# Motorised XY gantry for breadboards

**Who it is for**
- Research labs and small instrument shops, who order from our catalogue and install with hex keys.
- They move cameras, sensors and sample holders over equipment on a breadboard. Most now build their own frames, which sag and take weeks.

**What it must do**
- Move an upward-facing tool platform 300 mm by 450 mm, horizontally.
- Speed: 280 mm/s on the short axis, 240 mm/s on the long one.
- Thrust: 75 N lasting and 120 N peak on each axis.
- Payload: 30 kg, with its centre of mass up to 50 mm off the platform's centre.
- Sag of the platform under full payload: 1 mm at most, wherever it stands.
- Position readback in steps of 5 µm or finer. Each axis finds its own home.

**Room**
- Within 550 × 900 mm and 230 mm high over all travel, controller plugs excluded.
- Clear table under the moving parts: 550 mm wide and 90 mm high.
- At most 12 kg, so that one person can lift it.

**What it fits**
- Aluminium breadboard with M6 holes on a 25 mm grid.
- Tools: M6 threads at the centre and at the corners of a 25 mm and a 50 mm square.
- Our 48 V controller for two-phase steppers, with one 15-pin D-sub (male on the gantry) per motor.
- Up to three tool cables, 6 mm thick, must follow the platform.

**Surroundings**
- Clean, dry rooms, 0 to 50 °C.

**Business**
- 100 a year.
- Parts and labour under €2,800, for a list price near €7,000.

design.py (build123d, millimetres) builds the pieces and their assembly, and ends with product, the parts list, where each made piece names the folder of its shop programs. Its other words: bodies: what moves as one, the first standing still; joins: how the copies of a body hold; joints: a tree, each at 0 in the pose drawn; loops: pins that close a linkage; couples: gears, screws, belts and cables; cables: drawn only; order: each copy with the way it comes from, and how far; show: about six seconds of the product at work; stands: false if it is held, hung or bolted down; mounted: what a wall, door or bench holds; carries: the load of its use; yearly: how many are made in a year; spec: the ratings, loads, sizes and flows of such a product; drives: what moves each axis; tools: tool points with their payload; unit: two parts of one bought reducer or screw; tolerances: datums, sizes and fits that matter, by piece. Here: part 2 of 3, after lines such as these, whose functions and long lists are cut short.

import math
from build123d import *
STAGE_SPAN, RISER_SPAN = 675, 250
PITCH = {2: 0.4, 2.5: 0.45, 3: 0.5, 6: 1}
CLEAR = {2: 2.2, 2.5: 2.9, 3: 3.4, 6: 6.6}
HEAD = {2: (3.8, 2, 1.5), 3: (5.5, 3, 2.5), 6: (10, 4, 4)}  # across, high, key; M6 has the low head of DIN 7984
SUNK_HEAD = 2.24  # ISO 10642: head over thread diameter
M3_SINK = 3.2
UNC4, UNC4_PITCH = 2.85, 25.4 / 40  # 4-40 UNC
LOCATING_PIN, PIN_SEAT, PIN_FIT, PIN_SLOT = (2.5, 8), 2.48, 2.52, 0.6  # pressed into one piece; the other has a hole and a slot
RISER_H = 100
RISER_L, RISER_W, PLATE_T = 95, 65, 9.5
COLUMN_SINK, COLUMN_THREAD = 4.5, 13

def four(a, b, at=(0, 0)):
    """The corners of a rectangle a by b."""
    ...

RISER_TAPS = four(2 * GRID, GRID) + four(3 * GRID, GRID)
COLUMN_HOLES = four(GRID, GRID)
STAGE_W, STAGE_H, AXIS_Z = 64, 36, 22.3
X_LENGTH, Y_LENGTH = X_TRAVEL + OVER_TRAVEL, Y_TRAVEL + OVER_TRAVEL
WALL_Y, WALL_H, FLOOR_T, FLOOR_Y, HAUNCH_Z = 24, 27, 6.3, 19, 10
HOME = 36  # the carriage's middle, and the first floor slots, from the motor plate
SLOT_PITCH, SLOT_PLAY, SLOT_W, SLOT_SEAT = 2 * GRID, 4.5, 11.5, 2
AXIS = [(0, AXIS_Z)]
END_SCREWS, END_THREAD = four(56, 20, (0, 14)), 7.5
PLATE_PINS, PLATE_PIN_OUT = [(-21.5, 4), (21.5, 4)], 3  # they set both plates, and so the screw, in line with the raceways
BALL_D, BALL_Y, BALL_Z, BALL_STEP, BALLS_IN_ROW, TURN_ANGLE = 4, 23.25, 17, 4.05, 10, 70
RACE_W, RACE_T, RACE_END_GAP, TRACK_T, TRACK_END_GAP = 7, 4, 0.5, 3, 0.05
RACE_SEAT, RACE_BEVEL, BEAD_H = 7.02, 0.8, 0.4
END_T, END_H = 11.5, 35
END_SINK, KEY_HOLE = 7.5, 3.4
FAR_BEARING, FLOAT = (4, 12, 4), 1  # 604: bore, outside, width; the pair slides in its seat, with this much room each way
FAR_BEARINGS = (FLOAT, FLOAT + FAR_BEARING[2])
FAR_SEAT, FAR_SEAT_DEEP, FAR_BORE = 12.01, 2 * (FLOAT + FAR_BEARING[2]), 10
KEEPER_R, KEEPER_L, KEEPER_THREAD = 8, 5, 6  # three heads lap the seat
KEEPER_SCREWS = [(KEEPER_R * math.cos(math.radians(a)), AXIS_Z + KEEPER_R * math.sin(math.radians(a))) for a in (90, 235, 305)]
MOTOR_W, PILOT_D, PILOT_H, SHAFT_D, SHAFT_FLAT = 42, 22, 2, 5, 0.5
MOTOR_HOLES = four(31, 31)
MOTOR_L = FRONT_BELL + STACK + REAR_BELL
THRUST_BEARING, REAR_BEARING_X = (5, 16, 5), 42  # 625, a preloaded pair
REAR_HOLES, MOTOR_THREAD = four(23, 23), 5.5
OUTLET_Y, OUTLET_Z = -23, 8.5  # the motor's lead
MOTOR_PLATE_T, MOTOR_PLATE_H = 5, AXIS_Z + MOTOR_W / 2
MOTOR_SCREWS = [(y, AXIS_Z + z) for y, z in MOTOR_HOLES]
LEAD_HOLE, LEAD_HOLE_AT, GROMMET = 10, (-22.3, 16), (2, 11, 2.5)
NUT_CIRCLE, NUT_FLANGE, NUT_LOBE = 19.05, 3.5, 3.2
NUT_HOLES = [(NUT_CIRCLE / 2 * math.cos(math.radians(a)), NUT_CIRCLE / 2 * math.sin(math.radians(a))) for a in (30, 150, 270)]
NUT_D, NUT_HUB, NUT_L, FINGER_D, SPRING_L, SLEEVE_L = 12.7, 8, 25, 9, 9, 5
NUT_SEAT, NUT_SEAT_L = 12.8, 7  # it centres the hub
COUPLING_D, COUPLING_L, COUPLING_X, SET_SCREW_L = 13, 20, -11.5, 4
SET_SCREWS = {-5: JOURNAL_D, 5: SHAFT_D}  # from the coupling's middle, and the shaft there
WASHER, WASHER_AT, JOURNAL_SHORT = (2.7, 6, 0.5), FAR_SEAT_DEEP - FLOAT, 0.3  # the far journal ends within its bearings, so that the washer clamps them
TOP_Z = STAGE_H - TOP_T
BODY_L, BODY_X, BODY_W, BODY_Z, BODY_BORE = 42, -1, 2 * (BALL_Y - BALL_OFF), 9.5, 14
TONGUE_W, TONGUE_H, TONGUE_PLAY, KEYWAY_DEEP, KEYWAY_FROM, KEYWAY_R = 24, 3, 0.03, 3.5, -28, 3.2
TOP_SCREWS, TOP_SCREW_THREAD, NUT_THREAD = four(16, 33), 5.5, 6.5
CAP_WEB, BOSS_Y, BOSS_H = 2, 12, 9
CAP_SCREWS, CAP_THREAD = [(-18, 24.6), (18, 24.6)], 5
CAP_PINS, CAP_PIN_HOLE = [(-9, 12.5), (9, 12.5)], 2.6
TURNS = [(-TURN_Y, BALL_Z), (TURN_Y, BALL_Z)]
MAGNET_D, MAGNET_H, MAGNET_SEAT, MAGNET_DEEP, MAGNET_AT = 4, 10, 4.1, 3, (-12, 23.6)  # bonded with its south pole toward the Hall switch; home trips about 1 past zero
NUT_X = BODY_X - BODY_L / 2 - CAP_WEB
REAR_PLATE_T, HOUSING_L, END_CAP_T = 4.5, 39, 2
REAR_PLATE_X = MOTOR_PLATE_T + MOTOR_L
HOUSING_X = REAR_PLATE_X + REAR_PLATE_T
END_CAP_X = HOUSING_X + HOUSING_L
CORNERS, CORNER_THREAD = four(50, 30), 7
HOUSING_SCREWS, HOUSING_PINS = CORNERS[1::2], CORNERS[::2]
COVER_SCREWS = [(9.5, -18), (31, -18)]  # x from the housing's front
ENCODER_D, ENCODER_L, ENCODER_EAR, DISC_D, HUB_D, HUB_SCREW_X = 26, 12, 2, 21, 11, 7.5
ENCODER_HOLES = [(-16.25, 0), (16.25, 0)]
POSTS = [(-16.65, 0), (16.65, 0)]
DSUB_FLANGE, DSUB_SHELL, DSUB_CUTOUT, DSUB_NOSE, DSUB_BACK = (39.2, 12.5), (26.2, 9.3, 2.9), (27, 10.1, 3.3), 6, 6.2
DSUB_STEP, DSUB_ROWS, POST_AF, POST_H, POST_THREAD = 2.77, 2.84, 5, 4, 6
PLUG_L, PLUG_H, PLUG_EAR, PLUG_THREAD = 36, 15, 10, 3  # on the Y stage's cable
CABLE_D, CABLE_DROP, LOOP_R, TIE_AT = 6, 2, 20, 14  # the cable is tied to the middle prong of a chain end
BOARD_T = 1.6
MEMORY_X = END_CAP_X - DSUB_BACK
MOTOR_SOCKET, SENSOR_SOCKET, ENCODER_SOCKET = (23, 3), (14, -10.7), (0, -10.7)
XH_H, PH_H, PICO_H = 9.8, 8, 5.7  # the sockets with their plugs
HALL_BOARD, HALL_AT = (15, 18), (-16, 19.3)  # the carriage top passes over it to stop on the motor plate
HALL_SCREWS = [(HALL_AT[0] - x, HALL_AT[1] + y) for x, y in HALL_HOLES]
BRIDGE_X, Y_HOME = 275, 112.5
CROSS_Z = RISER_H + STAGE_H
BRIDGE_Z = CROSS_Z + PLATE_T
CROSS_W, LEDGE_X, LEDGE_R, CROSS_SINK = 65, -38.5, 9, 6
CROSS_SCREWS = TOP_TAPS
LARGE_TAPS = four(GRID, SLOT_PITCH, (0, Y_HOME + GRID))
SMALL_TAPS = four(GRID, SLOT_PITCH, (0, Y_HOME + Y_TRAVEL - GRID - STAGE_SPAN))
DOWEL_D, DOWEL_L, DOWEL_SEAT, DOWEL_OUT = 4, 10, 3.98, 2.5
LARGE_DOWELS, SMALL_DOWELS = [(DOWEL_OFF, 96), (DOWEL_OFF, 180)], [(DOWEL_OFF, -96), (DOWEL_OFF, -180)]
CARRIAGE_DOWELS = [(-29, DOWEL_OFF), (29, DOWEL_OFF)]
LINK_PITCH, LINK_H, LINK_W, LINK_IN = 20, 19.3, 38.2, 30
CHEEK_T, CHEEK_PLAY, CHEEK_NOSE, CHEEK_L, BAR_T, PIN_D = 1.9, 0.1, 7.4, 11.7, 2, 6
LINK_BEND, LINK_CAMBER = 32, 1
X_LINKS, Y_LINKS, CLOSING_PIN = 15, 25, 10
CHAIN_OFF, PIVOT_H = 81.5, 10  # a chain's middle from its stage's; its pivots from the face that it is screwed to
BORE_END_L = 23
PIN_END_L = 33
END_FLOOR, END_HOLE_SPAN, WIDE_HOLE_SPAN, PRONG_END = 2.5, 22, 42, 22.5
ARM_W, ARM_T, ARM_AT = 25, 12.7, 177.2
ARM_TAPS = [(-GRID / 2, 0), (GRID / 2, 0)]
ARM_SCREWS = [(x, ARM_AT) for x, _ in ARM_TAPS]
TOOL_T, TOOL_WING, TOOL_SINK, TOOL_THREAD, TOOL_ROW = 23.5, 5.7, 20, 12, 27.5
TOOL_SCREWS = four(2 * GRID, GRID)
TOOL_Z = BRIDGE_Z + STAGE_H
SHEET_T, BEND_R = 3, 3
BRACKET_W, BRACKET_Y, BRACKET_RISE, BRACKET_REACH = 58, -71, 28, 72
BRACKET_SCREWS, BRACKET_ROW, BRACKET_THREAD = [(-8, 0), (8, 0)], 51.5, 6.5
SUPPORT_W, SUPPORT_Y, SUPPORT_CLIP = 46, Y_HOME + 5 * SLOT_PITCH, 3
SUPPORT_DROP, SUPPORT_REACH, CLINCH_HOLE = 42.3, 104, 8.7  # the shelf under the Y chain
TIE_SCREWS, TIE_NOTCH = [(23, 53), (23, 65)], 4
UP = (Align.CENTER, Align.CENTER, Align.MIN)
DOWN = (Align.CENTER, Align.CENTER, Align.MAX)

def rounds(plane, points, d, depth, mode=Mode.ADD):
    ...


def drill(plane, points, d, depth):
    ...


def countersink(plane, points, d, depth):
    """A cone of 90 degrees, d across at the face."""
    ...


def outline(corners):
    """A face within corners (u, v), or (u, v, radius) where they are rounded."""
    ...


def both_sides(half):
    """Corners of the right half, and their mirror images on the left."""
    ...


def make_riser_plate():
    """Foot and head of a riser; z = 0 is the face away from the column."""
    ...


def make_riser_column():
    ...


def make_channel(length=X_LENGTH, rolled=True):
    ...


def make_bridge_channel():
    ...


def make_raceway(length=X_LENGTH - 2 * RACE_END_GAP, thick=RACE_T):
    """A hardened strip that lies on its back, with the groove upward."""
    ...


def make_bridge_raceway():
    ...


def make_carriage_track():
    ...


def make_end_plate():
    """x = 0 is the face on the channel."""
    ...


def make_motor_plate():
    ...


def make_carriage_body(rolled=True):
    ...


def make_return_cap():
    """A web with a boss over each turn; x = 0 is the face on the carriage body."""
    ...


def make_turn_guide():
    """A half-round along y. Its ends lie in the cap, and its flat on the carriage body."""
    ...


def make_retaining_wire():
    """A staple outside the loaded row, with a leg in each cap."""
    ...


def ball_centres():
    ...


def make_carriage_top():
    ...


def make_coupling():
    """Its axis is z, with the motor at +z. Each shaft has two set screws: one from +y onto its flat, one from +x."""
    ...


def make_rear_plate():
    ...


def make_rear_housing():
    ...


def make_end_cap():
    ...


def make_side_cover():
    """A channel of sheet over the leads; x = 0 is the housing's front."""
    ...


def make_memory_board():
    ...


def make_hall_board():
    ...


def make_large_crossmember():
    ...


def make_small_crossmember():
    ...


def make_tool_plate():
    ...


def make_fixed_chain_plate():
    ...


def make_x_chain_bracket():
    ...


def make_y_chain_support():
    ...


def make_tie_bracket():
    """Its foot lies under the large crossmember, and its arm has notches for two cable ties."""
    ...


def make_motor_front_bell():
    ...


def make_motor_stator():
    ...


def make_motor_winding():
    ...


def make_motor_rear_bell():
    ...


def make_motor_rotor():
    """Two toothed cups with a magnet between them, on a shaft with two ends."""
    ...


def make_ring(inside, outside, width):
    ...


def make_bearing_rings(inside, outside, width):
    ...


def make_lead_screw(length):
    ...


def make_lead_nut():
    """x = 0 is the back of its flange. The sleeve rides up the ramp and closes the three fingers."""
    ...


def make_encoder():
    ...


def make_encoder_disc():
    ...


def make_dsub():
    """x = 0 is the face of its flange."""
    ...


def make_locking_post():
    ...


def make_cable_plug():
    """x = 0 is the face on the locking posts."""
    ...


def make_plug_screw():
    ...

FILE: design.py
def make_cable_tie():
    """Round the cable, whose axis is x, and the prong under it."""
    r, under, band = CABLE_D / 2, -CABLE_D / 2 - 4, 0.9
    with BuildPart() as p:
        for t, mode in ((band, Mode.ADD), (0, Mode.SUBTRACT)):
            loop = both_sides([(2.5 + t, under - t), (2.5 + t, -r), (r + t, -r / 3), (r + t, r + t, r + t - 0.2)])
            extrude(Plane.YZ * outline(loop), amount=1.25, both=True, mode=mode)
        with Locations((0, 0, r)):
            Box(4.5, 4.5, 3.5, align=UP)
    return p.part


def make_socket(length, depth, height):
    """A shrouded header with its keyed plug in it."""
    with BuildPart() as p:
        Box(length, depth, height - 2, align=UP)
        Box(length - 1, depth - 0.8, height, align=UP)
        with Locations((0, -depth / 2, 2)):
            Box(length / 2, 0.8, height, align=UP, mode=Mode.SUBTRACT)
    return p.part


# ---- Bought: the cable chains
def cheek(face, y0, y1, mode=Mode.ADD):
    """A side plate on each side, from y0 to y1 off the middle."""
    for way in (1, -1):
        extrude(Plane.XZ.offset(way * y0) * face, amount=way * (y1 - y0), mode=mode)


def outer_cheeks():
    """The plates with the bores, round the origin."""
    with BuildSketch(mode=Mode.PRIVATE) as s:
        Ellipse(CHEEK_NOSE, LINK_H / 2)
        Rectangle(CHEEK_L, LINK_H, align=(Align.MIN, Align.CENTER))
        Circle(PIN_D / 2 + CHEEK_PLAY, mode=Mode.SUBTRACT)
    cheek(s.sketch, LINK_W / 2 - CHEEK_T, LINK_W / 2)


def inner_cheeks(x, length):
    """The plates with the pins at x. The two flats of their noses stop the chain when straight and at its bend radius."""
    nose, half = LINK_PITCH - CHEEK_L - CHEEK_PLAY / 2, LINK_H / 2
    sector = outline([(x, 0), *[(x + LINK_H, LINK_H * math.tan(math.radians(a))) for a in (-LINK_CAMBER, LINK_BEND)]])
    with BuildSketch(mode=Mode.PRIVATE) as s:
        with Locations((x, 0)):
            Circle(half)
            Rectangle(length, LINK_H, align=(Align.MAX, Align.CENTER))
        with Locations(*[Pos(x, 0) * Rot(0, 0, a) * Pos(nose, 0) for a in (-LINK_CAMBER, LINK_BEND)]):
            Rectangle(half, LINK_H, align=(Align.MIN, Align.CENTER), mode=Mode.SUBTRACT)
        add(sector, mode=Mode.SUBTRACT)
        with Locations((x, 0)):
            Circle(nose - CHEEK_PLAY)
    cheek(s.sketch, LINK_IN / 2, LINK_W / 2 - CHEEK_T - CHEEK_PLAY)
    for way in (1, -1):
        rounds(Plane.XZ.offset(way * LINK_IN / 2), [(x, 0)], PIN_D, way * (LINK_W - LINK_IN) / 2)


def make_chain_link():
    half, web = LINK_H / 2, LINK_PITCH - CHEEK_L
    lid = [(-4.2, BAR_T - half), (-4.2, 1.2 - half), (-2.6, -half), (13.5, -half), (13.5, BAR_T - half)]
    bar = [(0.5, half - BAR_T), (12, half - BAR_T), (12, half), (1.3, half), (0.5, half - 0.8)]
    with BuildPart() as p:
        outer_cheeks()
        inner_cheeks(LINK_PITCH, CHEEK_L)
        cheek(outline(four(CHEEK_L - web, LINK_H, (LINK_PITCH / 2, 0))), LINK_IN / 2 - 0.3, LINK_W / 2)
        for section in (lid, bar):
            extrude(Plane.XZ * outline(section), amount=LINK_IN / 2 - 0.3, both=True)
        cheek(outline(four(4, 3, (9, 1.5 - half))), LINK_W / 2 - 1.2, LINK_W / 2, Mode.SUBTRACT)  # the lid's catches
    return p.part


def chain_foot(way, row, length):
    """Floor, walls and tie prongs of a chain end. Its screws stand at x = row; way is 1 if the chain leaves toward +x."""
    floor, half = Plane.XY.offset(-way * PIVOT_H), LINK_H / 2
    holes = [(row, y) for y in (-END_HOLE_SPAN / 2, 0, END_HOLE_SPAN / 2)] + [(row + way * 7.6, 0)]
    wall = [(-5, -PIVOT_H), (12, -PIVOT_H), (12, -half), (length, -half), (length, half), (4.5, half), (-5, 1.5)]
    cheek(outline([(row + way * x, way * z) for x, z in wall]), LINK_IN / 2, LINK_W / 2)
    extrude(floor * outline(four(17, LINK_IN, (row + way * 3.5, 0))), amount=way * END_FLOOR)
    for y in (-10.5, 0, 10.5):
        extrude(floor.offset(way) * outline(four(PRONG_END - 4, 5, (row - way * (PRONG_END + 4) / 2, y))), amount=way * 4)
    drill(floor, holes, CLEAR[3], way * END_FLOOR)
    countersink(floor.offset(way * END_FLOOR), holes, SUNK_HEAD * 3, -way * END_FLOOR)


def make_chain_pin_end():
    with BuildPart() as p:
        inner_cheeks(0, PIN_END_L - 13)
        chain_foot(1, -PIN_END_L, 13)
    return p.part


def make_chain_bore_end():
    with BuildPart() as p:
        outer_cheeks()
        chain_foot(-1, BORE_END_L, BORE_END_L - LINK_PITCH + CHEEK_L)
    return p.part


# ---- Bought: fasteners
def hex_socket(z, key, depth):
    with BuildSketch(Plane.XY.offset(z)) as s:
        RegularPolygon(key / 2, 6, major_radius=False)
    extrude(s.sketch, amount=-depth, mode=Mode.SUBTRACT)


def screw_body(m, length, head):
    revolve(Plane.XZ * outline([(0, -length), (0.4 * m, -length), (m / 2, 0.1 * m - length), *head, (0, head[-1][1])]), Axis.Z)


def make_cap_screw(m, length):
    d, h, key = HEAD[m]
    with BuildPart() as p:
        screw_body(m, length, [(m / 2, 0), (d / 2, 0), (d / 2, 0.9 * h), (d / 2 - 0.1 * h, h)])
        hex_socket(h, key, 0.55 * h)
    return p.part


def make_sunk_screw(m, length):
    with BuildPart() as p:
        screw_body(m, length, [(m / 2, (1 - SUNK_HEAD) * m / 2), (SUNK_HEAD * m / 2, 0)])
        hex_socket(0, m - 1, 0.44 * m)
    return p.part


def make_button_screw(m, length):
    r, h = 0.95 * m, 0.55 * m
    with BuildPart() as p:
        screw_body(m, length, [(m / 2, 0), (r, 0), (r, 0.15 * h), (0.8 * r, 0.82 * h, 0.6 * m), (0.4 * m, h)])
        hex_socket(h, m - 1, 0.66 * h)
    return p.part


def make_set_screw():
    with BuildPart() as p:
        screw_body(3, SET_SCREW_L, [(1.5, 0)])
        hex_socket(0, 1.5, 1.5)
    return p.part


def make_pin(d, length, edge):
    with BuildPart() as p:
        Cylinder(d / 2, length, align=UP)
        chamfer(p.edges().filter_by(GeomType.CIRCLE), edge)
    return p.part


def make_clinch_nut():
    with BuildPart() as p:
        Cylinder(5.5, 4, align=UP)
        Cylinder(CLINCH_HOLE / 2, 0.9, align=DOWN)
        Hole(3)
    return p.part


def make_ball():
    with BuildPart() as p:
        Sphere(BALL_D / 2)
    return p.part


# ---- Places
FORWARD, BACKWARD, OVER = Rot(0, 90, 0), Rot(0, -90, 0), Rot(180, 0, 0)  # they turn +z to +x, -x and -z
STAGES = [Pos(BRIDGE_X + HOME, 0, RISER_H), Pos(BRIDGE_X + HOME, STAGE_SPAN, RISER_H), Pos(BRIDGE_X, Y_HOME - HOME, BRIDGE_Z) * Rot(0, 0, -90)]  # X1, X2, Y
LENGTHS = [X_LENGTH, X_LENGTH, Y_LENGTH]
FAR_ENDS = [s * Pos(-length, 0, 0) for s, length in zip(STAGES, LENGTHS)]
CARRIAGES = [s * Pos(-HOME, 0, 0) for s in STAGES]
BODIES = [c * Pos(BODY_X, 0, 0) for c in CARRIAGES]
CAPS = [b * Rot(0, 0, a) * Pos(BODY_L / 2, 0, 0) for b in BODIES for a in (180, 0)]
RISERS = [Pos(x, y, 0) for y in (0, STAGE_SPAN) for x in (0, RISER_SPAN)]
LARGE, SMALL = Pos(BRIDGE_X, 0, CROSS_Z), Pos(BRIDGE_X, STAGE_SPAN, CROSS_Z)
TOOL = Pos(BRIDGE_X, Y_HOME, TOOL_Z)
BRACKET, SUPPORT = Pos(BRIDGE_X, BRACKET_Y, BRIDGE_Z), Pos(BRIDGE_X, SUPPORT_Y, BRIDGE_Z) * OVER
SET_SCREW_SEATS = [Rot(a, 0, 0) * Pos(x, 0, d / 2 - flat + SET_SCREW_L) for a, flat in ((0, SHAFT_FLAT), (-90, 0)) for x, d in SET_SCREWS.items()]
FACING_BACK = Plane((0, 0, 0), x_dir=(0, -1, 0), z_dir=(-1, 0, 0)).location  # a board with its parts toward -x


def on_axis(x):
    """The place at x on the screw of each stage."""
    return [s * Pos(x, 0, AXIS_Z) for s in STAGES]


MOTORS, NUTS, HOUSINGS, END_CAPS = on_axis(MOTOR_PLATE_T), on_axis(NUT_X - HOME), on_axis(HOUSING_X), on_axis(END_CAP_X)
MEMORIES = [a * FACING_BACK for a in on_axis(MEMORY_X)]


class Chain:
    """A cable chain in its own plane: it leaves its pin end toward +x, and comes back to its bore end at z = rise."""

    def __init__(self, axis, plane, links, rise, ends, bodies):
        self.axis, self.plane, self.links, self.rise, self.ends, self.bodies = axis, plane, links, rise, ends, bodies
        self.places = [plane.location * Pos(x, 0, z) * Rot(0, -a, 0) for (x, z), a in zip(self.pivots(0), self.headings(0))]
        self.pin_end = plane.location * Pos(ends(0)[0], 0, 0)
        self.bore_end = self.places.pop()

    def pivots(self, travel):
        (first, last), r = self.ends(travel), self.rise / 2
        centre = (self.links * LINK_PITCH - math.pi * r + first + last) / 2

        def along(s):
            a = (first + s - centre) / r
            return (first + s, 0) if a < 0 else (centre + r * math.sin(a), r - r * math.cos(a)) if a < math.pi else (centre - (a - math.pi) * r, self.rise)

        for _ in range(8):
            s, points = 0, [along(0)]
            for _ in range(self.links):
                for _ in range(8):
                    s += LINK_PITCH - math.dist(along(s), points[-1])
                points.append(along(s))
            centre += (last - points[-1][0]) / 2
        return points

    def headings(self, travel):
        points = self.pivots(travel)
        return [math.degrees(math.atan2(abs(b[1] - a[1]), b[0] - a[0])) for a, b in zip(points, points[1:])] + [180]

    def bends(self, travel):
        headings = self.headings(travel)
        return [b - a for a, b in zip([0] + headings, headings)]


X_CHAIN = Chain("X", Plane((0, -CHAIN_OFF, RISER_H + PIVOT_H), x_dir=(1, 0, 0), z_dir=(0, 0, 1)), X_LINKS, BRIDGE_Z + BRACKET_RISE + SHEET_T - RISER_H,
                lambda x: (ARM_AT + PIN_END_L, BRIDGE_X + BRACKET_ROW + BORE_END_L - x), ("frame", "bridge"))
Y_CHAIN = Chain("Y", Plane((BRIDGE_X + CHAIN_OFF, 0, TOOL_Z + TOOL_T - TOOL_WING - PIVOT_H), x_dir=(0, 1, 0), z_dir=(0, 0, -1)), Y_LINKS,
                TOOL_Z + TOOL_T - TOOL_WING - CROSS_Z + ARM_T, lambda y: (Y_HOME - TOOL_ROW + PIN_END_L + y, ARM_AT + BORE_END_L), ("Y carriage", "bridge"))
CHAINS = [X_CHAIN, Y_CHAIN]
CHAIN_FEET = [f * Pos(0, 0, END_FLOOR - PIVOT_H) for c in CHAINS for f in (c.pin_end * Pos(-PIN_END_L, 0, 0), c.bore_end * Pos(BORE_END_L, 0, 0) * OVER)]
TIES = [X_CHAIN.pin_end * Pos(-PIN_END_L - TIE_AT, 0, -CABLE_DROP), X_CHAIN.bore_end * Pos(BORE_END_L + TIE_AT, 0, CABLE_DROP) * OVER]
PLUG = END_CAPS[2] * Pos(DSUB_NOSE, 0, 0)

if __name__ == "__main__":
    riser_plate, column, channel, raceway, bridge_raceway = make_riser_plate(), make_riser_column(), make_channel(), make_raceway(), make_bridge_raceway()
    end_plate, motor_plate, coupling = make_end_plate(), make_motor_plate(), make_coupling()
    body, track, return_cap, carriage_top, ball = make_carriage_body(), make_carriage_track(), make_return_cap(), make_carriage_top(), make_ball()
    turn_guide, wire = make_turn_guide(), make_retaining_wire()
    rear_plate, housing, cover, end_cap = make_rear_plate(), make_rear_housing(), make_side_cover(), make_end_cap()
    hall_board, memory_board, chain_plate = make_hall_board(), make_memory_board(), make_fixed_chain_plate()
    front_bell, stator, winding, rear_bell, rotor = make_motor_front_bell(), make_motor_stator(), make_motor_winding(), make_motor_rear_bell(), make_motor_rotor()
    (thrust_inner, thrust_outer), (far_inner, far_outer) = make_bearing_rings(*THRUST_BEARING), make_bearing_rings(*FAR_BEARING)
    lead_screw, nut = make_lead_screw(X_LENGTH), make_lead_nut()
    sleeve, spring = make_ring(FINGER_D + 0.05, NUT_D, SLEEVE_L), make_ring(FINGER_D + 0.6, FINGER_D + 2.4, SPRING_L)
    encoder, disc, dsub, post = make_encoder(), make_encoder_disc(), make_dsub(), make_locking_post()
    motor_socket, encoder_socket, sensor_socket = make_socket(12.4, 5.8, XH_H), make_socket(11.9, 4.5, PH_H), make_socket(5.5, 3.2, PICO_H)
    grommet, washer, plug_screw, tie = make_ring(*GROMMET), make_ring(*WASHER), make_plug_screw(), make_cable_tie()
    link, pin_end, bore_end = make_chain_link(), make_chain_pin_end(), make_chain_bore_end()
    m2x5, m3x6, m3x8, m3x10 = make_cap_screw(2, 5), *[make_cap_screw(3, length) for length in (6, 8, 10)]
    m6x8, m6x10, m6x16 = [make_cap_screw(6, length) for length in (8, 10, 16)]
    cover_screw, corner_screw, chain_screw = make_sunk_screw(2.5, 5), make_sunk_screw(2.5, 8), make_sunk_screw(3, 6)
    button_screw, keeper_screw, set_screw, clinch_nut = make_button_screw(3, 8), make_button_screw(2.5, KEEPER_L), make_set_screw(), make_clinch_nut()
    dowel, pin, magnet = make_pin(DOWEL_D, DOWEL_L, 0.4), make_pin(*LOCATING_PIN, 0.25), make_pin(MAGNET_D, MAGNET_H, 0.2)

    assembly = Compound(children=[
        *[r * side * riser_plate for r in RISERS for side in (Pos(), Pos(0, 0, RISER_H) * OVER)],  # Riser plate
        *[r * Pos(0, 0, PLATE_T) * column for r in RISERS],  # Riser column
        *[r * side * Pos(x, y, -COLUMN_SINK) * m6x16 for r in RISERS for side in (OVER, Pos(0, 0, RISER_H)) for x, y in COLUMN_HOLES],  # Column screw
        *[s * channel for s in STAGES[:2]],  # Channel
        STAGES[2] * make_bridge_channel(),  # Bridge channel-1
        *[s * Pos(-X_LENGTH / 2, w * (WALL_Y + RACE_T), BALL_Z) * Rot(w * 90, 0, 0) * raceway for s in STAGES[:2] for w in (-1, 1)],  # Raceway
        *[STAGES[2] * Pos(-Y_LENGTH / 2, w * (WALL_Y + RACE_T), BALL_Z) * Rot(w * 90, 0, 0) * bridge_raceway for w in (-1, 1)],  # Bridge raceway
        *[end * Pos(0, y, z) * turn * Pos(0, 0, -PLATE_PIN_OUT) * pin for s, f in zip(STAGES, FAR_ENDS) for end, turn in ((s, BACKWARD), (f, FORWARD)) for y, z in PLATE_PINS],  # Plate pin
        *[f * end_plate for f in FAR_ENDS[:2]],  # End plate
        FAR_ENDS[2] * end_plate,  # Bridge end plate-1
        *[f * Pos(END_SINK - END_T, y, z) * BACKWARD * m3x10 for f in FAR_ENDS for y, z in END_SCREWS],  # End plate screw
        *[f * Pos(-x, 0, AXIS_Z) * BACKWARD * far_outer for f in FAR_ENDS for x in FAR_BEARINGS],  # Far bearing outer ring
        *[f * Pos(-x, 0, AXIS_Z) * BACKWARD * far_inner for f in FAR_ENDS for x in FAR_BEARINGS],  # Far bearing inner ring
        *[f * Pos(0, y, z) * FORWARD * keeper_screw for f in FAR_ENDS for y, z in KEEPER_SCREWS],  # Bearing screw
        *[f * Pos(-WASHER_AT, 0, AXIS_Z) * BACKWARD * washer for f in FAR_ENDS],  # Journal washer
        *[f * Pos(-WASHER_AT - WASHER[2], 0, AXIS_Z) * BACKWARD * keeper_screw for f in FAR_ENDS],  # Journal screw
        *[s * motor_plate for s in STAGES[:2]],  # Motor plate
        STAGES[2] * motor_plate,  # Bridge motor plate-1
        *[s * Pos(MOTOR_PLATE_T - M3_SINK, y, z) * FORWARD * m3x8 for s in STAGES for y, z in END_SCREWS],  # Motor plate screw
        *[s * Pos(M3_SINK, y, z) * BACKWARD * m3x6 for s in STAGES for y, z in MOTOR_SCREWS],  # Motor screw
        *[m * front_bell for m in MOTORS[:2]],  # Motor front bell
        MOTORS[2] * front_bell,  # Bridge motor front bell-1
        *[m * stator for m in MOTORS[:2]],  # Motor stator
        MOTORS[2] * stator,  # Bridge motor stator-1
        *[m * rear_bell for m in MOTORS[:2]],  # Motor rear bell
        MOTORS[2] * rear_bell,  # Bridge motor rear bell-1
        *[m * winding for m in MOTORS],  # Motor winding
        *[m * rotor for m in MOTORS],  # Motor rotor
        *[m * Pos(x, 0, 0) * FORWARD * thrust_outer for m in MOTORS for x in (0, REAR_BEARING_X)],  # Thrust bearing outer ring
        *[m * Pos(x, 0, 0) * FORWARD * thrust_inner for m in MOTORS for x in (0, REAR_BEARING_X)],  # Thrust bearing inner ring
        *[a * Plane.YZ.location * coupling for a in on_axis(COUPLING_X)],  # Coupling
        *[a * seat * set_screw for a in on_axis(COUPLING_X) for seat in SET_SCREW_SEATS],  # Coupling set screw
        *[a * lead_screw for a in on_axis(0)[:2]],  # Lead screw
        on_axis(0)[2] * make_lead_screw(Y_LENGTH),  # Bridge lead screw-1
        *[n * nut for n in NUTS],  # Lead nut
        *[n * Pos(NUT_HUB, 0, 0) * FORWARD * spring for n in NUTS],  # Nut spring
        *[n * Pos(NUT_HUB + SPRING_L, 0, 0) * FORWARD * sleeve for n in NUTS],  # Nut sleeve
        *[n * Pos(-NUT_FLANGE, y, z) * BACKWARD * m3x10 for n in NUTS for y, z in NUT_HOLES],  # Flange screw
        *[b * body for b in BODIES],  # Carriage body
        *[b * Pos(0, w * (BODY_W / 2 - TRACK_T), BALL_Z) * Rot(-w * 90, 0, 0) * track for b in BODIES for w in (-1, 1)],  # Carriage track
        *[b * Pos(*at) * ball for b in BODIES for at in ball_centres()],  # Ball
        *[c * return_cap for c in CAPS],  # Return cap
        *[c * Pos(0, y, z) * Plane.YZ.location * turn_guide for c in CAPS for y, z in TURNS],  # Turn guide
        *[b * Pos(0, 0, BALL_Z) * Rot(0, 0, a) * wire for b in BODIES for a in (180, 0)],  # Retaining wire
        *[c * Pos(CAP_WEB, y, z) * BACKWARD * pin for c in CAPS for y, z in CAP_PINS],  # Cap pin
        *[c * Pos(CAP_WEB, y, z) * FORWARD * m3x6 for c in CAPS for y, z in CAP_SCREWS],  # Return cap screw
        *[b * Pos(BODY_L / 2 - MAGNET_DEEP, *MAGNET_AT) * FORWARD * magnet for b in BODIES],  # Home magnet
        *[c * carriage_top for c in CARRIAGES[:2]],  # Carriage top
        CARRIAGES[2] * carriage_top,  # Bridge carriage top-1
        *[b * Pos(x, y, STAGE_H - M3_SINK) * m3x8 for b in BODIES for x, y in TOP_SCREWS],  # Carriage screw
        *[s * Pos(0, *HALL_AT) * FACING_BACK * hall_board for s in STAGES],  # Hall board
        *[s * Pos(-BOARD_T, y, z) * BACKWARD * m2x5 for s in STAGES for y, z in HALL_SCREWS],  # Board screw
        *[s * Pos(MOTOR_PLATE_T, *LEAD_HOLE_AT) * BACKWARD * grommet for s in STAGES],  # Lead grommet
        *[a * rear_plate for a in on_axis(REAR_PLATE_X)[:2]],  # Rear plate
        on_axis(REAR_PLATE_X)[2] * rear_plate,  # Bridge rear plate-1
        *[h * Pos(-M3_SINK, y, z) * FORWARD * m3x6 for h in HOUSINGS for y, z in REAR_HOLES],  # Rear plate screw
        *[h * encoder for h in HOUSINGS],  # Encoder
        *[h * disc for h in HOUSINGS],  # Encoder disc
        *[h * Pos(HUB_SCREW_X, -SHAFT_D / 2 - SET_SCREW_L, 0) * Rot(90, 0, 0) * set_screw for h in HOUSINGS],  # Hub set screw
        *[h * Pos(ENCODER_EAR, y, z) * FORWARD * m3x6 for h in HOUSINGS for y, z in ENCODER_HOLES],  # Encoder screw
        *[h * housing for h in HOUSINGS[:2]],  # Rear housing
        HOUSINGS[2] * housing,  # Bridge rear housing-1
        *[h * Pos(-REAR_PLATE_T, y, z) * FORWARD * pin for h in HOUSINGS for y, z in HOUSING_PINS],  # Housing pin
        *[h * Pos(-REAR_PLATE_T, y, z) * BACKWARD * corner_screw for h in HOUSINGS for y, z in HOUSING_SCREWS],  # Housing screw
        *[h * cover for h in HOUSINGS[:2]],  # Side cover
        HOUSINGS[2] * cover,  # Bridge side cover-1
        *[h * Pos(x, y, MOTOR_W / 2) * cover_screw for h in HOUSINGS for x, y in COVER_SCREWS],  # Cover screw
        *[e * end_cap for e in END_CAPS[:2]],  # End cap
        END_CAPS[2] * end_cap,  # Bridge end cap-1
        *[e * Pos(END_CAP_T, y, z) * FORWARD * corner_screw for e in END_CAPS for y, z in CORNERS],  # End cap screw
        *[e * dsub for e in END_CAPS],  # D-sub connector
        *[e * Pos(END_CAP_T, y, z) * FORWARD * post for e in END_CAPS for y, z in POSTS],  # Locking post
        *[m * memory_board for m in MEMORIES],  # Memory board
        *[m * Pos(*MOTOR_SOCKET, BOARD_T) * Rot(0, 0, 90) * motor_socket for m in MEMORIES],  # Motor socket
        *[m * Pos(*ENCODER_SOCKET, BOARD_T) * encoder_socket for m in MEMORIES],  # Encoder socket
        *[m * Pos(*SENSOR_SOCKET, BOARD_T) * sensor_socket for m in MEMORIES],  # Sensor socket
        *[r * Pos(x, y, RISER_H + SLOT_SEAT) * m6x8 for r in RISERS for x, y in RISER_TAPS[:4]],  # Stage screw
        LARGE * make_large_crossmember(),  # Large crossmember-1
        SMALL * make_small_crossmember(),  # Small crossmember-1
        *[c * Pos(x, y, PLATE_T - CROSS_SINK) * m6x10 for c, holes in ((LARGE, CROSS_SCREWS), (SMALL, CROSS_SCREWS), (LARGE, ARM_SCREWS)) for x, y in holes],  # Crossmember screw
        *[LARGE * Pos(x, y, -DOWEL_OUT) * dowel for x, y in CARRIAGE_DOWELS],  # Dowel
        *[c * Pos(x, y, PLATE_T + DOWEL_OUT - DOWEL_L) * dowel for c, holes in ((LARGE, LARGE_DOWELS), (SMALL, SMALL_DOWELS)) for x, y in holes],  # Dowel
        *[c * Pos(x, y, PLATE_T + SLOT_SEAT) * m6x8 for c, holes in ((LARGE, LARGE_TAPS), (SMALL, SMALL_TAPS)) for x, y in holes],  # Bridge screw
        TOOL * make_tool_plate(),  # Tool plate-1
        *[TOOL * Pos(x, y, TOOL_T - TOOL_SINK) * m6x10 for x, y in TOOL_SCREWS],  # Tool plate screw
        Pos(ARM_AT, 0, RISER_H) * Rot(0, 0, -90) * chain_plate,  # Fixed chain plate-1
        Pos(BRIDGE_X, ARM_AT, CROSS_Z - ARM_T) * OVER * chain_plate,  # Fixed chain plate-2
        *[Pos(ARM_AT, y, RISER_H + SLOT_SEAT) * m6x10 for y, _ in ARM_TAPS],  # Chain plate screw
        BRACKET * make_x_chain_bracket(),  # X chain bracket-1
        *[BRACKET * Pos(x, y, SHEET_T) * button_screw for x, y in BRACKET_SCREWS],  # Bracket screw
        *[LARGE * Pos(x, y, -SHEET_T) * OVER * button_screw for x, y in TIE_SCREWS],  # Bracket screw
        LARGE * make_tie_bracket(),  # Tie bracket-1
        SUPPORT * make_y_chain_support(),  # Y chain support-1
        *[SUPPORT * Pos(x, y, SHEET_T) * clinch_nut for x, y in ARM_TAPS],  # Clinch nut
        *[SUPPORT * Pos(x, y, -SLOT_SEAT) * OVER * m6x10 for x, y in ARM_TAPS],  # Support screw
        *[c.pin_end * pin_end for c in CHAINS],  # Chain pin end
        *[c.bore_end * bore_end for c in CHAINS],  # Chain bore end
        *[f * Pos(0, w * END_HOLE_SPAN / 2, 0) * chain_screw for f in CHAIN_FEET for w in (-1, 1)],  # Chain end screw
        *[place * link for c in CHAINS for place in c.places],  # Chain link
        PLUG * make_cable_plug(),  # Cable plug-1
        *[PLUG * Pos(PLUG_EAR, y, z) * FORWARD * plug_screw for y, z in POSTS],  # Plug screw
        *[place * tie for place in TIES],  # Cable tie
    ])


# ---- Pieces
ALLOY, PROFILE, SHEET, STEEL, ACETAL = "aluminium 6061-T6", "aluminium 6063-T6", "aluminium 5052-H32", "bearing steel 100Cr6", "acetal (POM)"
SPRING_WIRE = "stainless spring steel 301"
GREY, RED = "#a9abad anodised aluminium", "#e0232a anodised aluminium"
PAINT = {GREY: "#a9abad paint", RED: "#e0232a paint"}
MOTOR = "NEMA 17 stepper motor 42 x 48, 200 steps, 2.3 A, 2.2 mH, 0.5 N m, 48 V drive, two shaft ends, preloaded 625 thrust pair"
SCREW_SET = "lead screw 6.35 x 6.35 lead, rolled stainless with machined ends, and its anti-backlash nut of PTFE-filled acetal"
BEARING_PAIR = "ball bearing 604 ZZ, 4 x 12 x 4, one of a pair matched back to back"
ENCODER = "optical kit encoder, 500 cycles with index, 5 V 30 mA, hub with a set screw"


def made(name, material=ALLOY, finish=GREY):
    return {name: {"folder": name.lower().replace(" ", "_"), "material": material, "finish": finish}}


def bought(what, material, finish, grams, threads=None):
    return {"bought": what, "material": material, "finish": finish, "grams": grams, **({"threads": threads} if threads else {})}


def m3_holes(points, x0, x1):
    return [{"male": False, "d": 3, "pitch": PITCH[3], "from": [x0, y, z], "to": [x1, y, z]} for y, z in points]


def male_thread(m, length):
    return [{"male": True, "d": m, "pitch": PITCH[m], "from": [0, 0, 0], "to": [0, 0, -length]}]

def journal_thread(length):
    tip = JOURNAL_SHORT - WASHER_AT - length
    return [{"male": False, "d": 2.5, "pitch": PITCH[2.5], "from": [tip, 0, 0], "to": [tip + KEEPER_THREAD, 0, 0]}]


def low_head(length):
    return bought(f"DIN 7984 low-head socket cap screw M6x{length}", "stainless steel 304", "stainless steel", round(2.2 + 0.18 * length, 1), male_thread(6, length))


pieces = {
    **made("Riser plate"), **made("Riser column", PROFILE), **made("Channel", PROFILE), **made("Bridge channel", PROFILE, RED),
    **made("Raceway", STEEL, "steel"), **made("Bridge raceway", STEEL, "steel"), **made("Carriage track", STEEL, "steel"),
    **made("End plate"), **made("Motor plate"), **made("Carriage body"), **made("Carriage top"), **made("Return cap", ACETAL, "grey plastic"),
    **made("Turn guide", ACETAL, "grey plastic"), **made("Retaining wire", SPRING_WIRE, "stainless steel"),
    **made("Coupling", "aluminium 7075-T6", "aluminium"), **made("Rear plate"), **made("Rear housing"), **made("Side cover", SHEET), **made("End cap", SHEET),
    **made("Hall board", "FR4", "green plastic"), **made("Memory board", "FR4", "green plastic"),
    **made("Large crossmember"), **made("Small crossmember"), **made("Tool plate"), **made("Fixed chain plate"),
    **made("X chain bracket", SHEET), **made("Y chain support", SHEET), **made("Tie bracket", SHEET),
    "Motor front bell": bought(MOTOR, "aluminium A380", PAINT[GREY], 26, m3_holes(MOTOR_HOLES, 0, MOTOR_THREAD)),
    "Motor rear bell": bought(MOTOR, "aluminium A380", PAINT[GREY], 30, m3_holes(REAR_HOLES, MOTOR_L, MOTOR_L - MOTOR_THREAD)),
    "Motor stator": bought(MOTOR, "electrical steel M400-50A", PAINT[GREY], 160),
    "Motor winding": bought(MOTOR, "copper", "copper", 45),
    "Motor rotor": bought(MOTOR, "steel", "steel", 105),
    "Thrust bearing outer ring": bought(MOTOR, STEEL, "steel", 3.5),
    "Thrust bearing inner ring": bought(MOTOR, STEEL, "steel", 1.5),
    "Far bearing outer ring": bought(BEARING_PAIR, STEEL, "steel", 1.5), "Far bearing inner ring": bought(BEARING_PAIR, STEEL, "steel", 0.6),
    "Lead screw": bought(SCREW_SET, "stainless steel 303", "stainless steel", 75, journal_thread(X_LENGTH)),
    "Bridge lead screw": bought(SCREW_SET, "stainless steel 303", PAINT[RED], 106, journal_thread(Y_LENGTH)),
    "Lead nut": bought(SCREW_SET, "acetal (POM)", "grey plastic", 3),  # the bearing grade with 20% PTFE, which runs dry
    "Nut sleeve": bought(SCREW_SET, "acetal (POM)", "black plastic", 0.5),
    "Nut spring": bought(SCREW_SET, "stainless spring steel 301", "stainless steel", 0.7),
    "Encoder": bought(ENCODER, "PC", "black plastic", 8),
    "Encoder disc": bought(ENCODER, ALLOY, "aluminium", 2,
                           [{"male": False, "d": 3, "pitch": PITCH[3], "from": [HUB_SCREW_X, -HUB_D / 2, 0], "to": [HUB_SCREW_X, -SHAFT_D / 2, 0]}]),
    "D-sub connector": bought("D-sub DA-15 male connector, upright board mount, 5 A a pin, M3 inserts", "steel", "zinc steel", 9, m3_holes(POSTS, 0, 1 - DSUB_BACK)),
    "Locking post": bought("D-sub locking post, M3 x 6 to 4-40", "brass C360", "nickel", 0.9,
                           male_thread(3, POST_THREAD) + [{"male": False, "d": UNC4, "pitch": UNC4_PITCH, "from": [0, 0, POST_H], "to": [0, 0, 0.5]}]),
    "Motor socket": bought("JST XH 4-way header with its plug, 3 A", "PA6", "white plastic", 0.8),
    "Encoder socket": bought("JST PH 5-way header with its plug, 2 A", "PA6", "white plastic", 0.5),
    "Sensor socket": bought("Molex PicoBlade 3-way header with its plug, 1 A", "PA6", "white plastic", 0.2),
    "Lead grommet": bought("slit cable grommet, for a hole of 10 and a lead of 2", "EPDM rubber", "black rubber", 0.3),
    "Cable plug": bought("moulded female DA-15 plug of the motor cable, 5 A a pin", "PVC", "grey plastic", 22),
    "Plug screw": bought("D-sub thumb screw 4-40", "brass C360", "nickel", 2.5,
                         [{"male": True, "d": UNC4, "pitch": UNC4_PITCH, "from": [0, 0, -PLUG_EAR], "to": [0, 0, -PLUG_EAR - PLUG_THREAD]}]),
    "Cable tie": bought("cable tie 2.5 wide", "PA6", "black plastic", 0.1) | {"flexible": True},
    "Chain link": bought("cable chain link, igus 08.30.038", "PA6-GF30", "#9a9c9e plastic", 4.5),
    "Chain pin end": bought("cable chain end with pins and tie prongs, igus 080.30.2PZ", "PA6-GF30", "#9a9c9e plastic", 8),
    "Chain bore end": bought("cable chain end with bores and tie prongs, igus 080.30.1PZ", "PA6-GF30", "#9a9c9e plastic", 7),
    "Ball": {"bought": "BALL 4"}, "Home magnet": {"bought": "MAGNET 4x10"}, "Dowel": {"bought": "ISO2338 4x10"}, "Clinch nut": {"bought": "CLINCH M6"},
    # The set screws, and the screws of motor, bearings, journal, carriage, return caps and nut flange, go in with medium thread lock.
    **{name: {"bought": "ISO4762 M3x6"} for name in ("Motor screw", "Rear plate screw", "Encoder screw", "Return cap screw")},
    **{name: {"bought": "ISO4762 M3x8"} for name in ("Motor plate screw", "Carriage screw")},
    **{name: {"bought": "ISO4762 M3x10"} for name in ("End plate screw", "Flange screw")},
    "Board screw": {"bought": "ISO4762 M2x5"},
    **{name: {"bought": "ISO4026 M3x4"} for name in ("Coupling set screw", "Hub set screw")},
    "Cover screw": {"bought": "ISO10642 M2.5x5"}, **{name: {"bought": "ISO10642 M2.5x8"} for name in ("End cap screw", "Housing screw")},
    **{name: {"bought": "ISO2338 2.5x8"} for name in ("Housing pin", "Plate pin", "Cap pin")}, "Chain end screw": {"bought": "ISO10642 M3x6"},
    "Bracket screw": {"bought": "ISO7380 M3x8"}, "Journal washer": {"bought": "ISO7089 M2.5"},
    **{name: {"bought": "ISO7380 M2.5x5"} for name in ("Bearing screw", "Journal screw")},
    "Stage screw": low_head(8), "Bridge screw": low_head(8), "Column screw": low_head(16),
    **{name: low_head(10) for name in ("Crossmember screw", "Tool plate screw", "Chain plate screw", "Support screw")},
}
pieces |= {name: {**pieces[name], "set": True} for name in ("Channel", "Bridge channel", "Carriage body")}
pieces |= {"Bridge " + name.lower(): {**pieces[name], "finish": PAINT[RED] if "bought" in pieces[name] else RED} for name in (
    "End plate", "Motor plate", "Carriage top", "Rear plate", "Rear housing", "Side cover", "End cap", "Motor front bell", "Motor stator", "Motor rear bell")}

# What one stage holds, by what it moves with. The balls roll round their circuits, and here ride with the carriage
FIXED = {"Channel": 1, "Raceway": 2, "Plate pin": 4, "End plate": 1, "End plate screw": 4, "Far bearing outer ring": 2, "Bearing screw": 3,
         "Motor plate": 1, "Motor plate screw": 4, "Motor screw": 4,
         "Motor front bell": 1, "Motor stator": 1, "Motor rear bell": 1, "Motor winding": 1, "Thrust bearing outer ring": 2, "Hall board": 1, "Board screw": 2,
         "Rear plate": 1, "Rear plate screw": 4, "Encoder": 1, "Encoder screw": 2, "Rear housing": 1, "Side cover": 1, "Cover screw": 2, "End cap": 1, "End cap screw": 4,
         "Lead grommet": 1, "Housing pin": 2, "Housing screw": 2, "D-sub connector": 1, "Locking post": 2, "Memory board": 1, "Motor socket": 1, "Encoder socket": 1, "Sensor socket": 1}
TURNING = {"Motor rotor": 1, "Thrust bearing inner ring": 2, "Encoder disc": 1, "Hub set screw": 1, "Coupling": 1, "Coupling set screw": 4,
           "Lead screw": 1, "Far bearing inner ring": 2, "Journal washer": 1, "Journal screw": 1}
SLIDING = {"Carriage body": 1, "Carriage track": 2, "Ball": len(ball_centres()), "Return cap": 2, "Return cap screw": 4, "Home magnet": 1, "Carriage top": 1,
           "Turn guide": 4, "Retaining wire": 2, "Cap pin": 4, "Carriage screw": 4, "Lead nut": 1, "Nut spring": 1, "Nut sleeve": 1, "Flange screw": 3}
STAGE_NAMES, STAGE_BODIES, STAGE_AXES = ["X1", "X2", "Y"], ["frame", "frame", "bridge"], ["X", "X", "Y"]


def numbers(name, first, last):
    return [f"{name}-{i}" for i in range(first, last + 1)]


def copies(stage, *names):
    """The copies of these pieces in stage 0, 1 or 2."""
    out = []
    for name in names:
        count, own = (FIXED | TURNING | SLIDING)[name], "Bridge " + name.lower()
        out += numbers(own, 1, count) if stage == 2 and own in pieces else numbers(name, stage * count + 1, (stage + 1) * count)
    return out


def point(place, *at):
    return [round(v, 4) for v in (place * Pos(*at)).position]


def heading(place, *way):
    return [round(b - a, 4) for a, b in zip(point(place, 0, 0, 0), point(place, *way))]


# ---- Chains: two runs, each hinged link by link to its end, meet at the closing pin
def chain_bodies(chain):
    return [chain.bodies[0], *[f"{chain.axis} link {i + 1}" for i in range(chain.links)], chain.bodies[1]]


def chain_pivot(chain, i):
    return {"at": point((chain.places + [chain.bore_end])[i], 0, 0, 0), "axis": heading(chain.pin_end, 0, -1 if i < CLOSING_PIN else 1, 0)}


def chain_joints(chain):
    names = chain_bodies(chain)
    return [{"name": f"{chain.axis} pivot {i + 1}", "type": "hinge", "on": names[i + (i > CLOSING_PIN)], "moves": names[i + (i < CLOSING_PIN)],
             **chain_pivot(chain, i), "range": [round(-LINK_CAMBER - bend, 2), round(LINK_BEND - bend, 2)], "limp": True}
            for i, bend in enumerate(chain.bends(0)) if i != CLOSING_PIN]


def chain_pose(chain, travel):
    return {f"{chain.axis} pivot {i + 1}": round(b - a, 2) for i, (a, b) in enumerate(zip(chain.bends(0), chain.bends(travel))) if i not in (0, CLOSING_PIN, chain.links)}


def tool_path(corners, step=15, speed=200):
    """The tool runs from corner to corner, and the chains roll with it."""
    moves = []
    for a, b in zip(corners, corners[1:]):
        count = math.ceil(max(abs(q - p) for p, q in zip(a, b)) / step)
        for k in range(1, count + 1):
            x, y = [p + (q - p) * k / count for p, q in zip(a, b)]
            moves.append({"move": {"X": x, "Y": y, **chain_pose(X_CHAIN, x), **chain_pose(Y_CHAIN, y)}, "seconds": round(math.dist(a, b) / count / speed, 3), "steady": True})
    return moves


# ---- Cables
def stage_leads(s):
    """Motor lead, the encoder's flat lead and the sensor's lead. The last two have slack, so that the end cap comes out to be unplugged."""
    def stop(x, y, z, way=(1, 0, 0)):
        return [STAGE_BODIES[s], point(STAGES[s], x, y, AXIS_Z + z), heading(STAGES[s], *way)]

    def plug(at, height):
        return stop(MEMORY_X - BOARD_T - height, -at[0], at[1])

    duct_y, duct_z, back = LEAD_HOLE_AT[0], LEAD_HOLE_AT[1] - AXIS_Z, HOUSING_X + ENCODER_L
    motor = [stop(REAR_PLATE_X - 1, OUTLET_Y, OUTLET_Z), plug(MOTOR_SOCKET, XH_H)]
    encoder = [stop(back, 0, 9), stop(back + 5.5, 6, 9, (0, 1, 0)), stop(back + 5.5, 16, 0, (0, 0, -1)),
               stop(back + 5.5, 6, ENCODER_SOCKET[1], (0, 1, 0)), plug(ENCODER_SOCKET, PH_H)]
    sensor = [stop(x, duct_y, duct_z + rise) for x, rise in ((0, 0), (6, 0), (24, 18), (42, 0), (HOUSING_X + 6, 0))] + [plug(SENSOR_SOCKET, PICO_H)]
    return [{"d": d, "finish": f"{colour} rubber", "through": through} for d, colour, through in ((3.2, "black", motor), (1, "grey", encoder), (GROMMET[0], "yellow", sensor))]


def y_motor_cable():
    """From the prongs of the fixed chain end, through the X chain and a service loop of 170, to its plug."""
    c, (x, y, z) = X_CHAIN, point(PLUG, PLUG_L, 0, 0)
    run = [["frame", point(c.pin_end, -back, 0, -drop), [1, 0, 0]] for back, drop in ((PIN_END_L + PRONG_END, CABLE_DROP), (PIN_END_L, CABLE_DROP), (LINK_PITCH / 2, 0))]
    run += [[name, point(place, LINK_PITCH / 2, 0, 0), heading(place, 1, 0, 0)] for name, place in zip(chain_bodies(c)[1:], c.places)]
    run += [["bridge", point(c.bore_end, out, 0, CABLE_DROP), [-1, 0, 0]] for out in (BORE_END_L, BORE_END_L + PRONG_END)]
    rise = run[-1][1][2] - z
    loop = [["bridge", [x + LOOP_R * (u - 1), -CHAIN_OFF - LOOP_R / 4 + LOOP_R * v, z + rise * (3 - k) / 3], [-v, u, 0]]
            for k, (u, v) in enumerate(((0, 1), (-1, 0), (0, -1), (1, 0)))]
    return {"d": CABLE_D, "finish": "grey rubber", "through": run + loop + [["bridge", [x, y, z], [0, 1, 0]]]}


# ---- Order of assembly
ABOVE, BELOW = [0, 0, 1], [0, 0, -1]


def put(names, way, travel=60, **more):
    return {"put": names, "from": way, "travel": travel, **more}


def riser_steps(r):
    return {"group": f"riser {r + 1}", "steps": [
        {"put": [f"Riser column-{r + 1}"]},
        put([f"Riser plate-{2 * r + 1}"], BELOW), put(numbers("Column screw", 8 * r + 1, 8 * r + 4), BELOW),
        put([f"Riser plate-{2 * r + 2}"], ABOVE), put(numbers("Column screw", 8 * r + 5, 8 * r + 8), ABOVE)]}


def stage_steps(s):
    name, long = STAGE_NAMES[s], LENGTHS[s] + 60
    rear, far, left, right = [heading(STAGES[s], *way) for way in ((1, 0, 0), (-1, 0, 0), (0, -1, 0), (0, 1, 0))]

    def of(*names):
        return copies(s, *names)

    balls, caps, cap_screws, guides, cap_pins = of("Ball"), of("Return cap"), of("Return cap screw"), of("Turn guide"), of("Cap pin")
    tracks, races, wires, plate_pins = of("Carriage track"), of("Raceway"), of("Retaining wire"), of("Plate pin")
    outer_rings, inner_rings = of("Far bearing outer ring"), of("Far bearing inner ring")
    returning, loaded = balls[12:-2 * BALLS_IN_ROW], balls[-2 * BALLS_IN_ROW:]
    return [
        {"group": f"{name} far cap", "steps": [{"put": caps[:1]}, put(balls[:2], rear), put(balls[2:6], rear), put(guides[:2], rear)]},
        {"group": f"{name} home cap", "steps": [{"put": caps[1:]}, put(balls[6:8], far), put(balls[8:12], far), put(guides[2:], far)]},
        {"group": f"{name} carriage", "steps": [
            {"put": of("Carriage body")}, put(tracks[:1], left), put(tracks[1:], right), put(cap_pins[:2], far), put(cap_pins[2:] + of("Home magnet"), rear),
            put([f"@{name} far cap"], far), put(cap_screws[:2], far), *[put(returning[i:i + 2], rear) for i in range(0, len(returning), 2)],
            put([f"@{name} home cap"], rear), put(cap_screws[2:], rear),
            # Each side in turn faces up, takes its greased row and is closed by its wire.
            *[step for k, way in enumerate((left, right)) for step in (put(loaded[k::4], way), put(loaded[k + 2::4], way), put([wires[k]], way))],
            put(of("Lead nut", "Nut spring", "Nut sleeve"), far), put(of("Flange screw"), far), put(of("Carriage top"), ABOVE), put(of("Carriage screw"), ABOVE)]},
        {"group": f"{name} base", "steps": [
            {"put": of("Channel")}, put(races[:1], right, 20), put(races[1:], left, 20), put(plate_pins[:2], rear), put(plate_pins[2:], far),
            put([f"@{name} carriage"], rear, 100)]},
        {"group": f"{name} far end", "steps": [
            {"put": of("End plate")}, *[put([outer_rings[k], inner_rings[k]], rear) for k in (1, 0)], put(of("Bearing screw"), rear)]},
        {"group": f"{name} housing", "steps": [{"put": of("Rear plate")}, put(of("Housing pin"), rear), put(of("Rear housing"), rear), put(of("Housing screw"), far)]},
        {"group": f"{name} connector", "steps": [
            {"put": of("Memory board")}, put(of("Motor socket", "Encoder socket", "Sensor socket"), far), put(of("D-sub connector"), rear),
            put(of("End cap"), rear), put(of("Locking post"), rear)]},
        {"group": f"{name} stage", "steps": [
            {"put": of("Motor front bell", "Motor stator", "Motor winding", "Motor rear bell", "Motor rotor", "Thrust bearing outer ring", "Thrust bearing inner ring")},
            put(of("Motor plate"), far), put(of("Motor screw"), far), put(of("Lead grommet"), far), put(of("Hall board"), far), put(of("Board screw"), far),
            put(of("Coupling"), far), put(of("Lead screw"), far), put(of("Coupling set screw")[:2], ABOVE), put(of("Coupling set screw")[2:], right),
            # The rotor is turned to run the screw through its nut.
            put([f"@{name} base"], far, long), put(of("Motor plate screw"), rear, 80), put([f"@{name} far end"], far), put(of("End plate screw"), far),
            put(of("Journal washer"), far), put(of("Journal screw"), far),
            put([f"@{name} housing"], rear), put(of("Rear plate screw"), rear), put(of("Encoder", "Encoder disc"), rear), put(of("Encoder screw"), rear),
            put(of("Hub set screw"), left), put([f"@{name} connector"], rear), put(of("End cap screw"), rear),
            put(of("Side cover"), left), put(of("Cover screw"), ABOVE)]}]


def carriage_clear(s):
    """The carriage is run along its stage, clear of the floor slots under it."""
    return {name: heading(STAGES[s], -3 * SLOT_PITCH, 0, 0) for name in copies(s, *SLIDING)}


order = [
    *[riser_steps(r) for r in range(4)], *[step for s in range(3) for step in stage_steps(s)],
    {"group": "large crossmember", "steps": [
        {"put": ["Large crossmember-1"]}, put(numbers("Dowel", 1, 2), BELOW), put(numbers("Dowel", 3, 4), ABOVE),
        put(["Fixed chain plate-2"], BELOW), put(numbers("Crossmember screw", 9, 10), ABOVE),
        put(["Chain bore end-2"], BELOW), put(numbers("Chain end screw", 7, 8), BELOW),
        put(["Tie bracket-1"], BELOW), put(numbers("Bracket screw", 3, 4), BELOW)]},
    {"group": "small crossmember", "steps": [{"put": ["Small crossmember-1"]}, put(numbers("Dowel", 5, 6), ABOVE)]},
    {"group": "tool plate", "steps": [{"put": ["Tool plate-1"]}, put(["Chain pin end-2"], BELOW), put(numbers("Chain end screw", 5, 6), BELOW)]},
    {"group": "support", "steps": [{"put": ["Y chain support-1"]}, put(numbers("Clinch nut", 1, 2), BELOW)]},
    {"put": ["@riser 1"]}, *[put([f"@riser {r}"], ABOVE, 120) for r in (2, 3, 4)],
    put(["@X1 stage"], ABOVE), put(numbers("Stage screw", 1, 8), ABOVE, aside=carriage_clear(0)),
    put(["@X2 stage"], ABOVE), put(numbers("Stage screw", 9, 16), ABOVE, aside=carriage_clear(1)),
    put(["Fixed chain plate-1"], [0, -1, 0], 100), put(numbers("Chain plate screw", 1, 2), ABOVE),
    put(["@large crossmember"], ABOVE, 80), put(["@small crossmember"], ABOVE), put(numbers("Crossmember screw", 1, 8), ABOVE),
    put(["@Y stage"], ABOVE), put(numbers("Bridge screw", 1, 8), ABOVE, aside=carriage_clear(2)),
    put(["@support"], [1, 0, 0], 200), put(numbers("Support screw", 1, 2), ABOVE),
    put(["@tool plate"], ABOVE), put(numbers("Tool plate screw", 1, 4), ABOVE),
    put(["X chain bracket-1"], ABOVE, 80), put(numbers("Bracket screw", 1, 2), ABOVE, 80),
    put(["Chain pin end-1", "Chain bore end-1"], ABOVE, 120), put(numbers("Chain end screw", 1, 4), ABOVE, 120),
    *[{"put": [name], "in_place": "opened"} for name in numbers("Chain link", 1, X_LINKS + Y_LINKS)],  # each link's cheeks snap over the pins
    put(["Cable plug-1"], [0, -1, 0]), put(numbers("Plug screw", 1, 2), [0, -1, 0]),
    *[{"put": [name], "in_place": "tied"} for name in numbers("Cable tie", 1, 2)],
]

# ---- Tolerances
SEAT_PLACE = 0.04  # the balls' gauge takes this up; a channel's two seats are cut in one holding, parallel within 0.02
IN_LINE = 0.06  # of the pins and pilots that bring the screw in line with the seats


def in_line(x, points):
    return [{"at": [x, y, z], "size": "H7", "position": IN_LINE} for y, z in points]


def from_seat(x, face, back, end, features):
    """The datums are one seat's back and lower flank, and an end face."""
    return {"datums": [[x, back, BALL_Z], [x, (face + back) / 2, BALL_Z - RACE_SEAT / 2], end], "features": [{"at": [x, -back, BALL_Z], "place": SEAT_PLACE}, *features]}


def from_pin(into, seat_x):
    """The datums are a plate's face on the channel, and its pin hole."""
    return {"datums": [[0, 0, FLOOR_T / 2], [into, *PLATE_PINS[0]]], "features": in_line(seat_x, AXIS)}


tolerances = {
    **{name: from_seat(-HOME, WALL_Y, WALL_Y + RACE_T, [0, 0, FLOOR_T / 2], in_line(-PLATE_PIN_OUT, PLATE_PINS) + in_line(PLATE_PIN_OUT - length, PLATE_PINS))
       for name, length in (("Channel", X_LENGTH), ("Bridge channel", Y_LENGTH))},
    "Carriage body": from_seat(0, BODY_W / 2, BODY_W / 2 - TRACK_T, [BODY_L / 2, 0, TOP_Z + TONGUE_H / 2], in_line((NUT_SEAT_L - BODY_L) / 2, AXIS)),
    **{name: from_pin(PLATE_PIN_OUT, MOTOR_PLATE_T - PILOT_H / 2) for name in ("Motor plate", "Bridge motor plate")},
    **{name: from_pin(-PLATE_PIN_OUT, -FAR_SEAT_DEEP / 2) for name in ("End plate", "Bridge end plate")},
}

product = {
    "name": "XY lead screw gantry",
    "yearly": 100,
    "pieces": pieces,
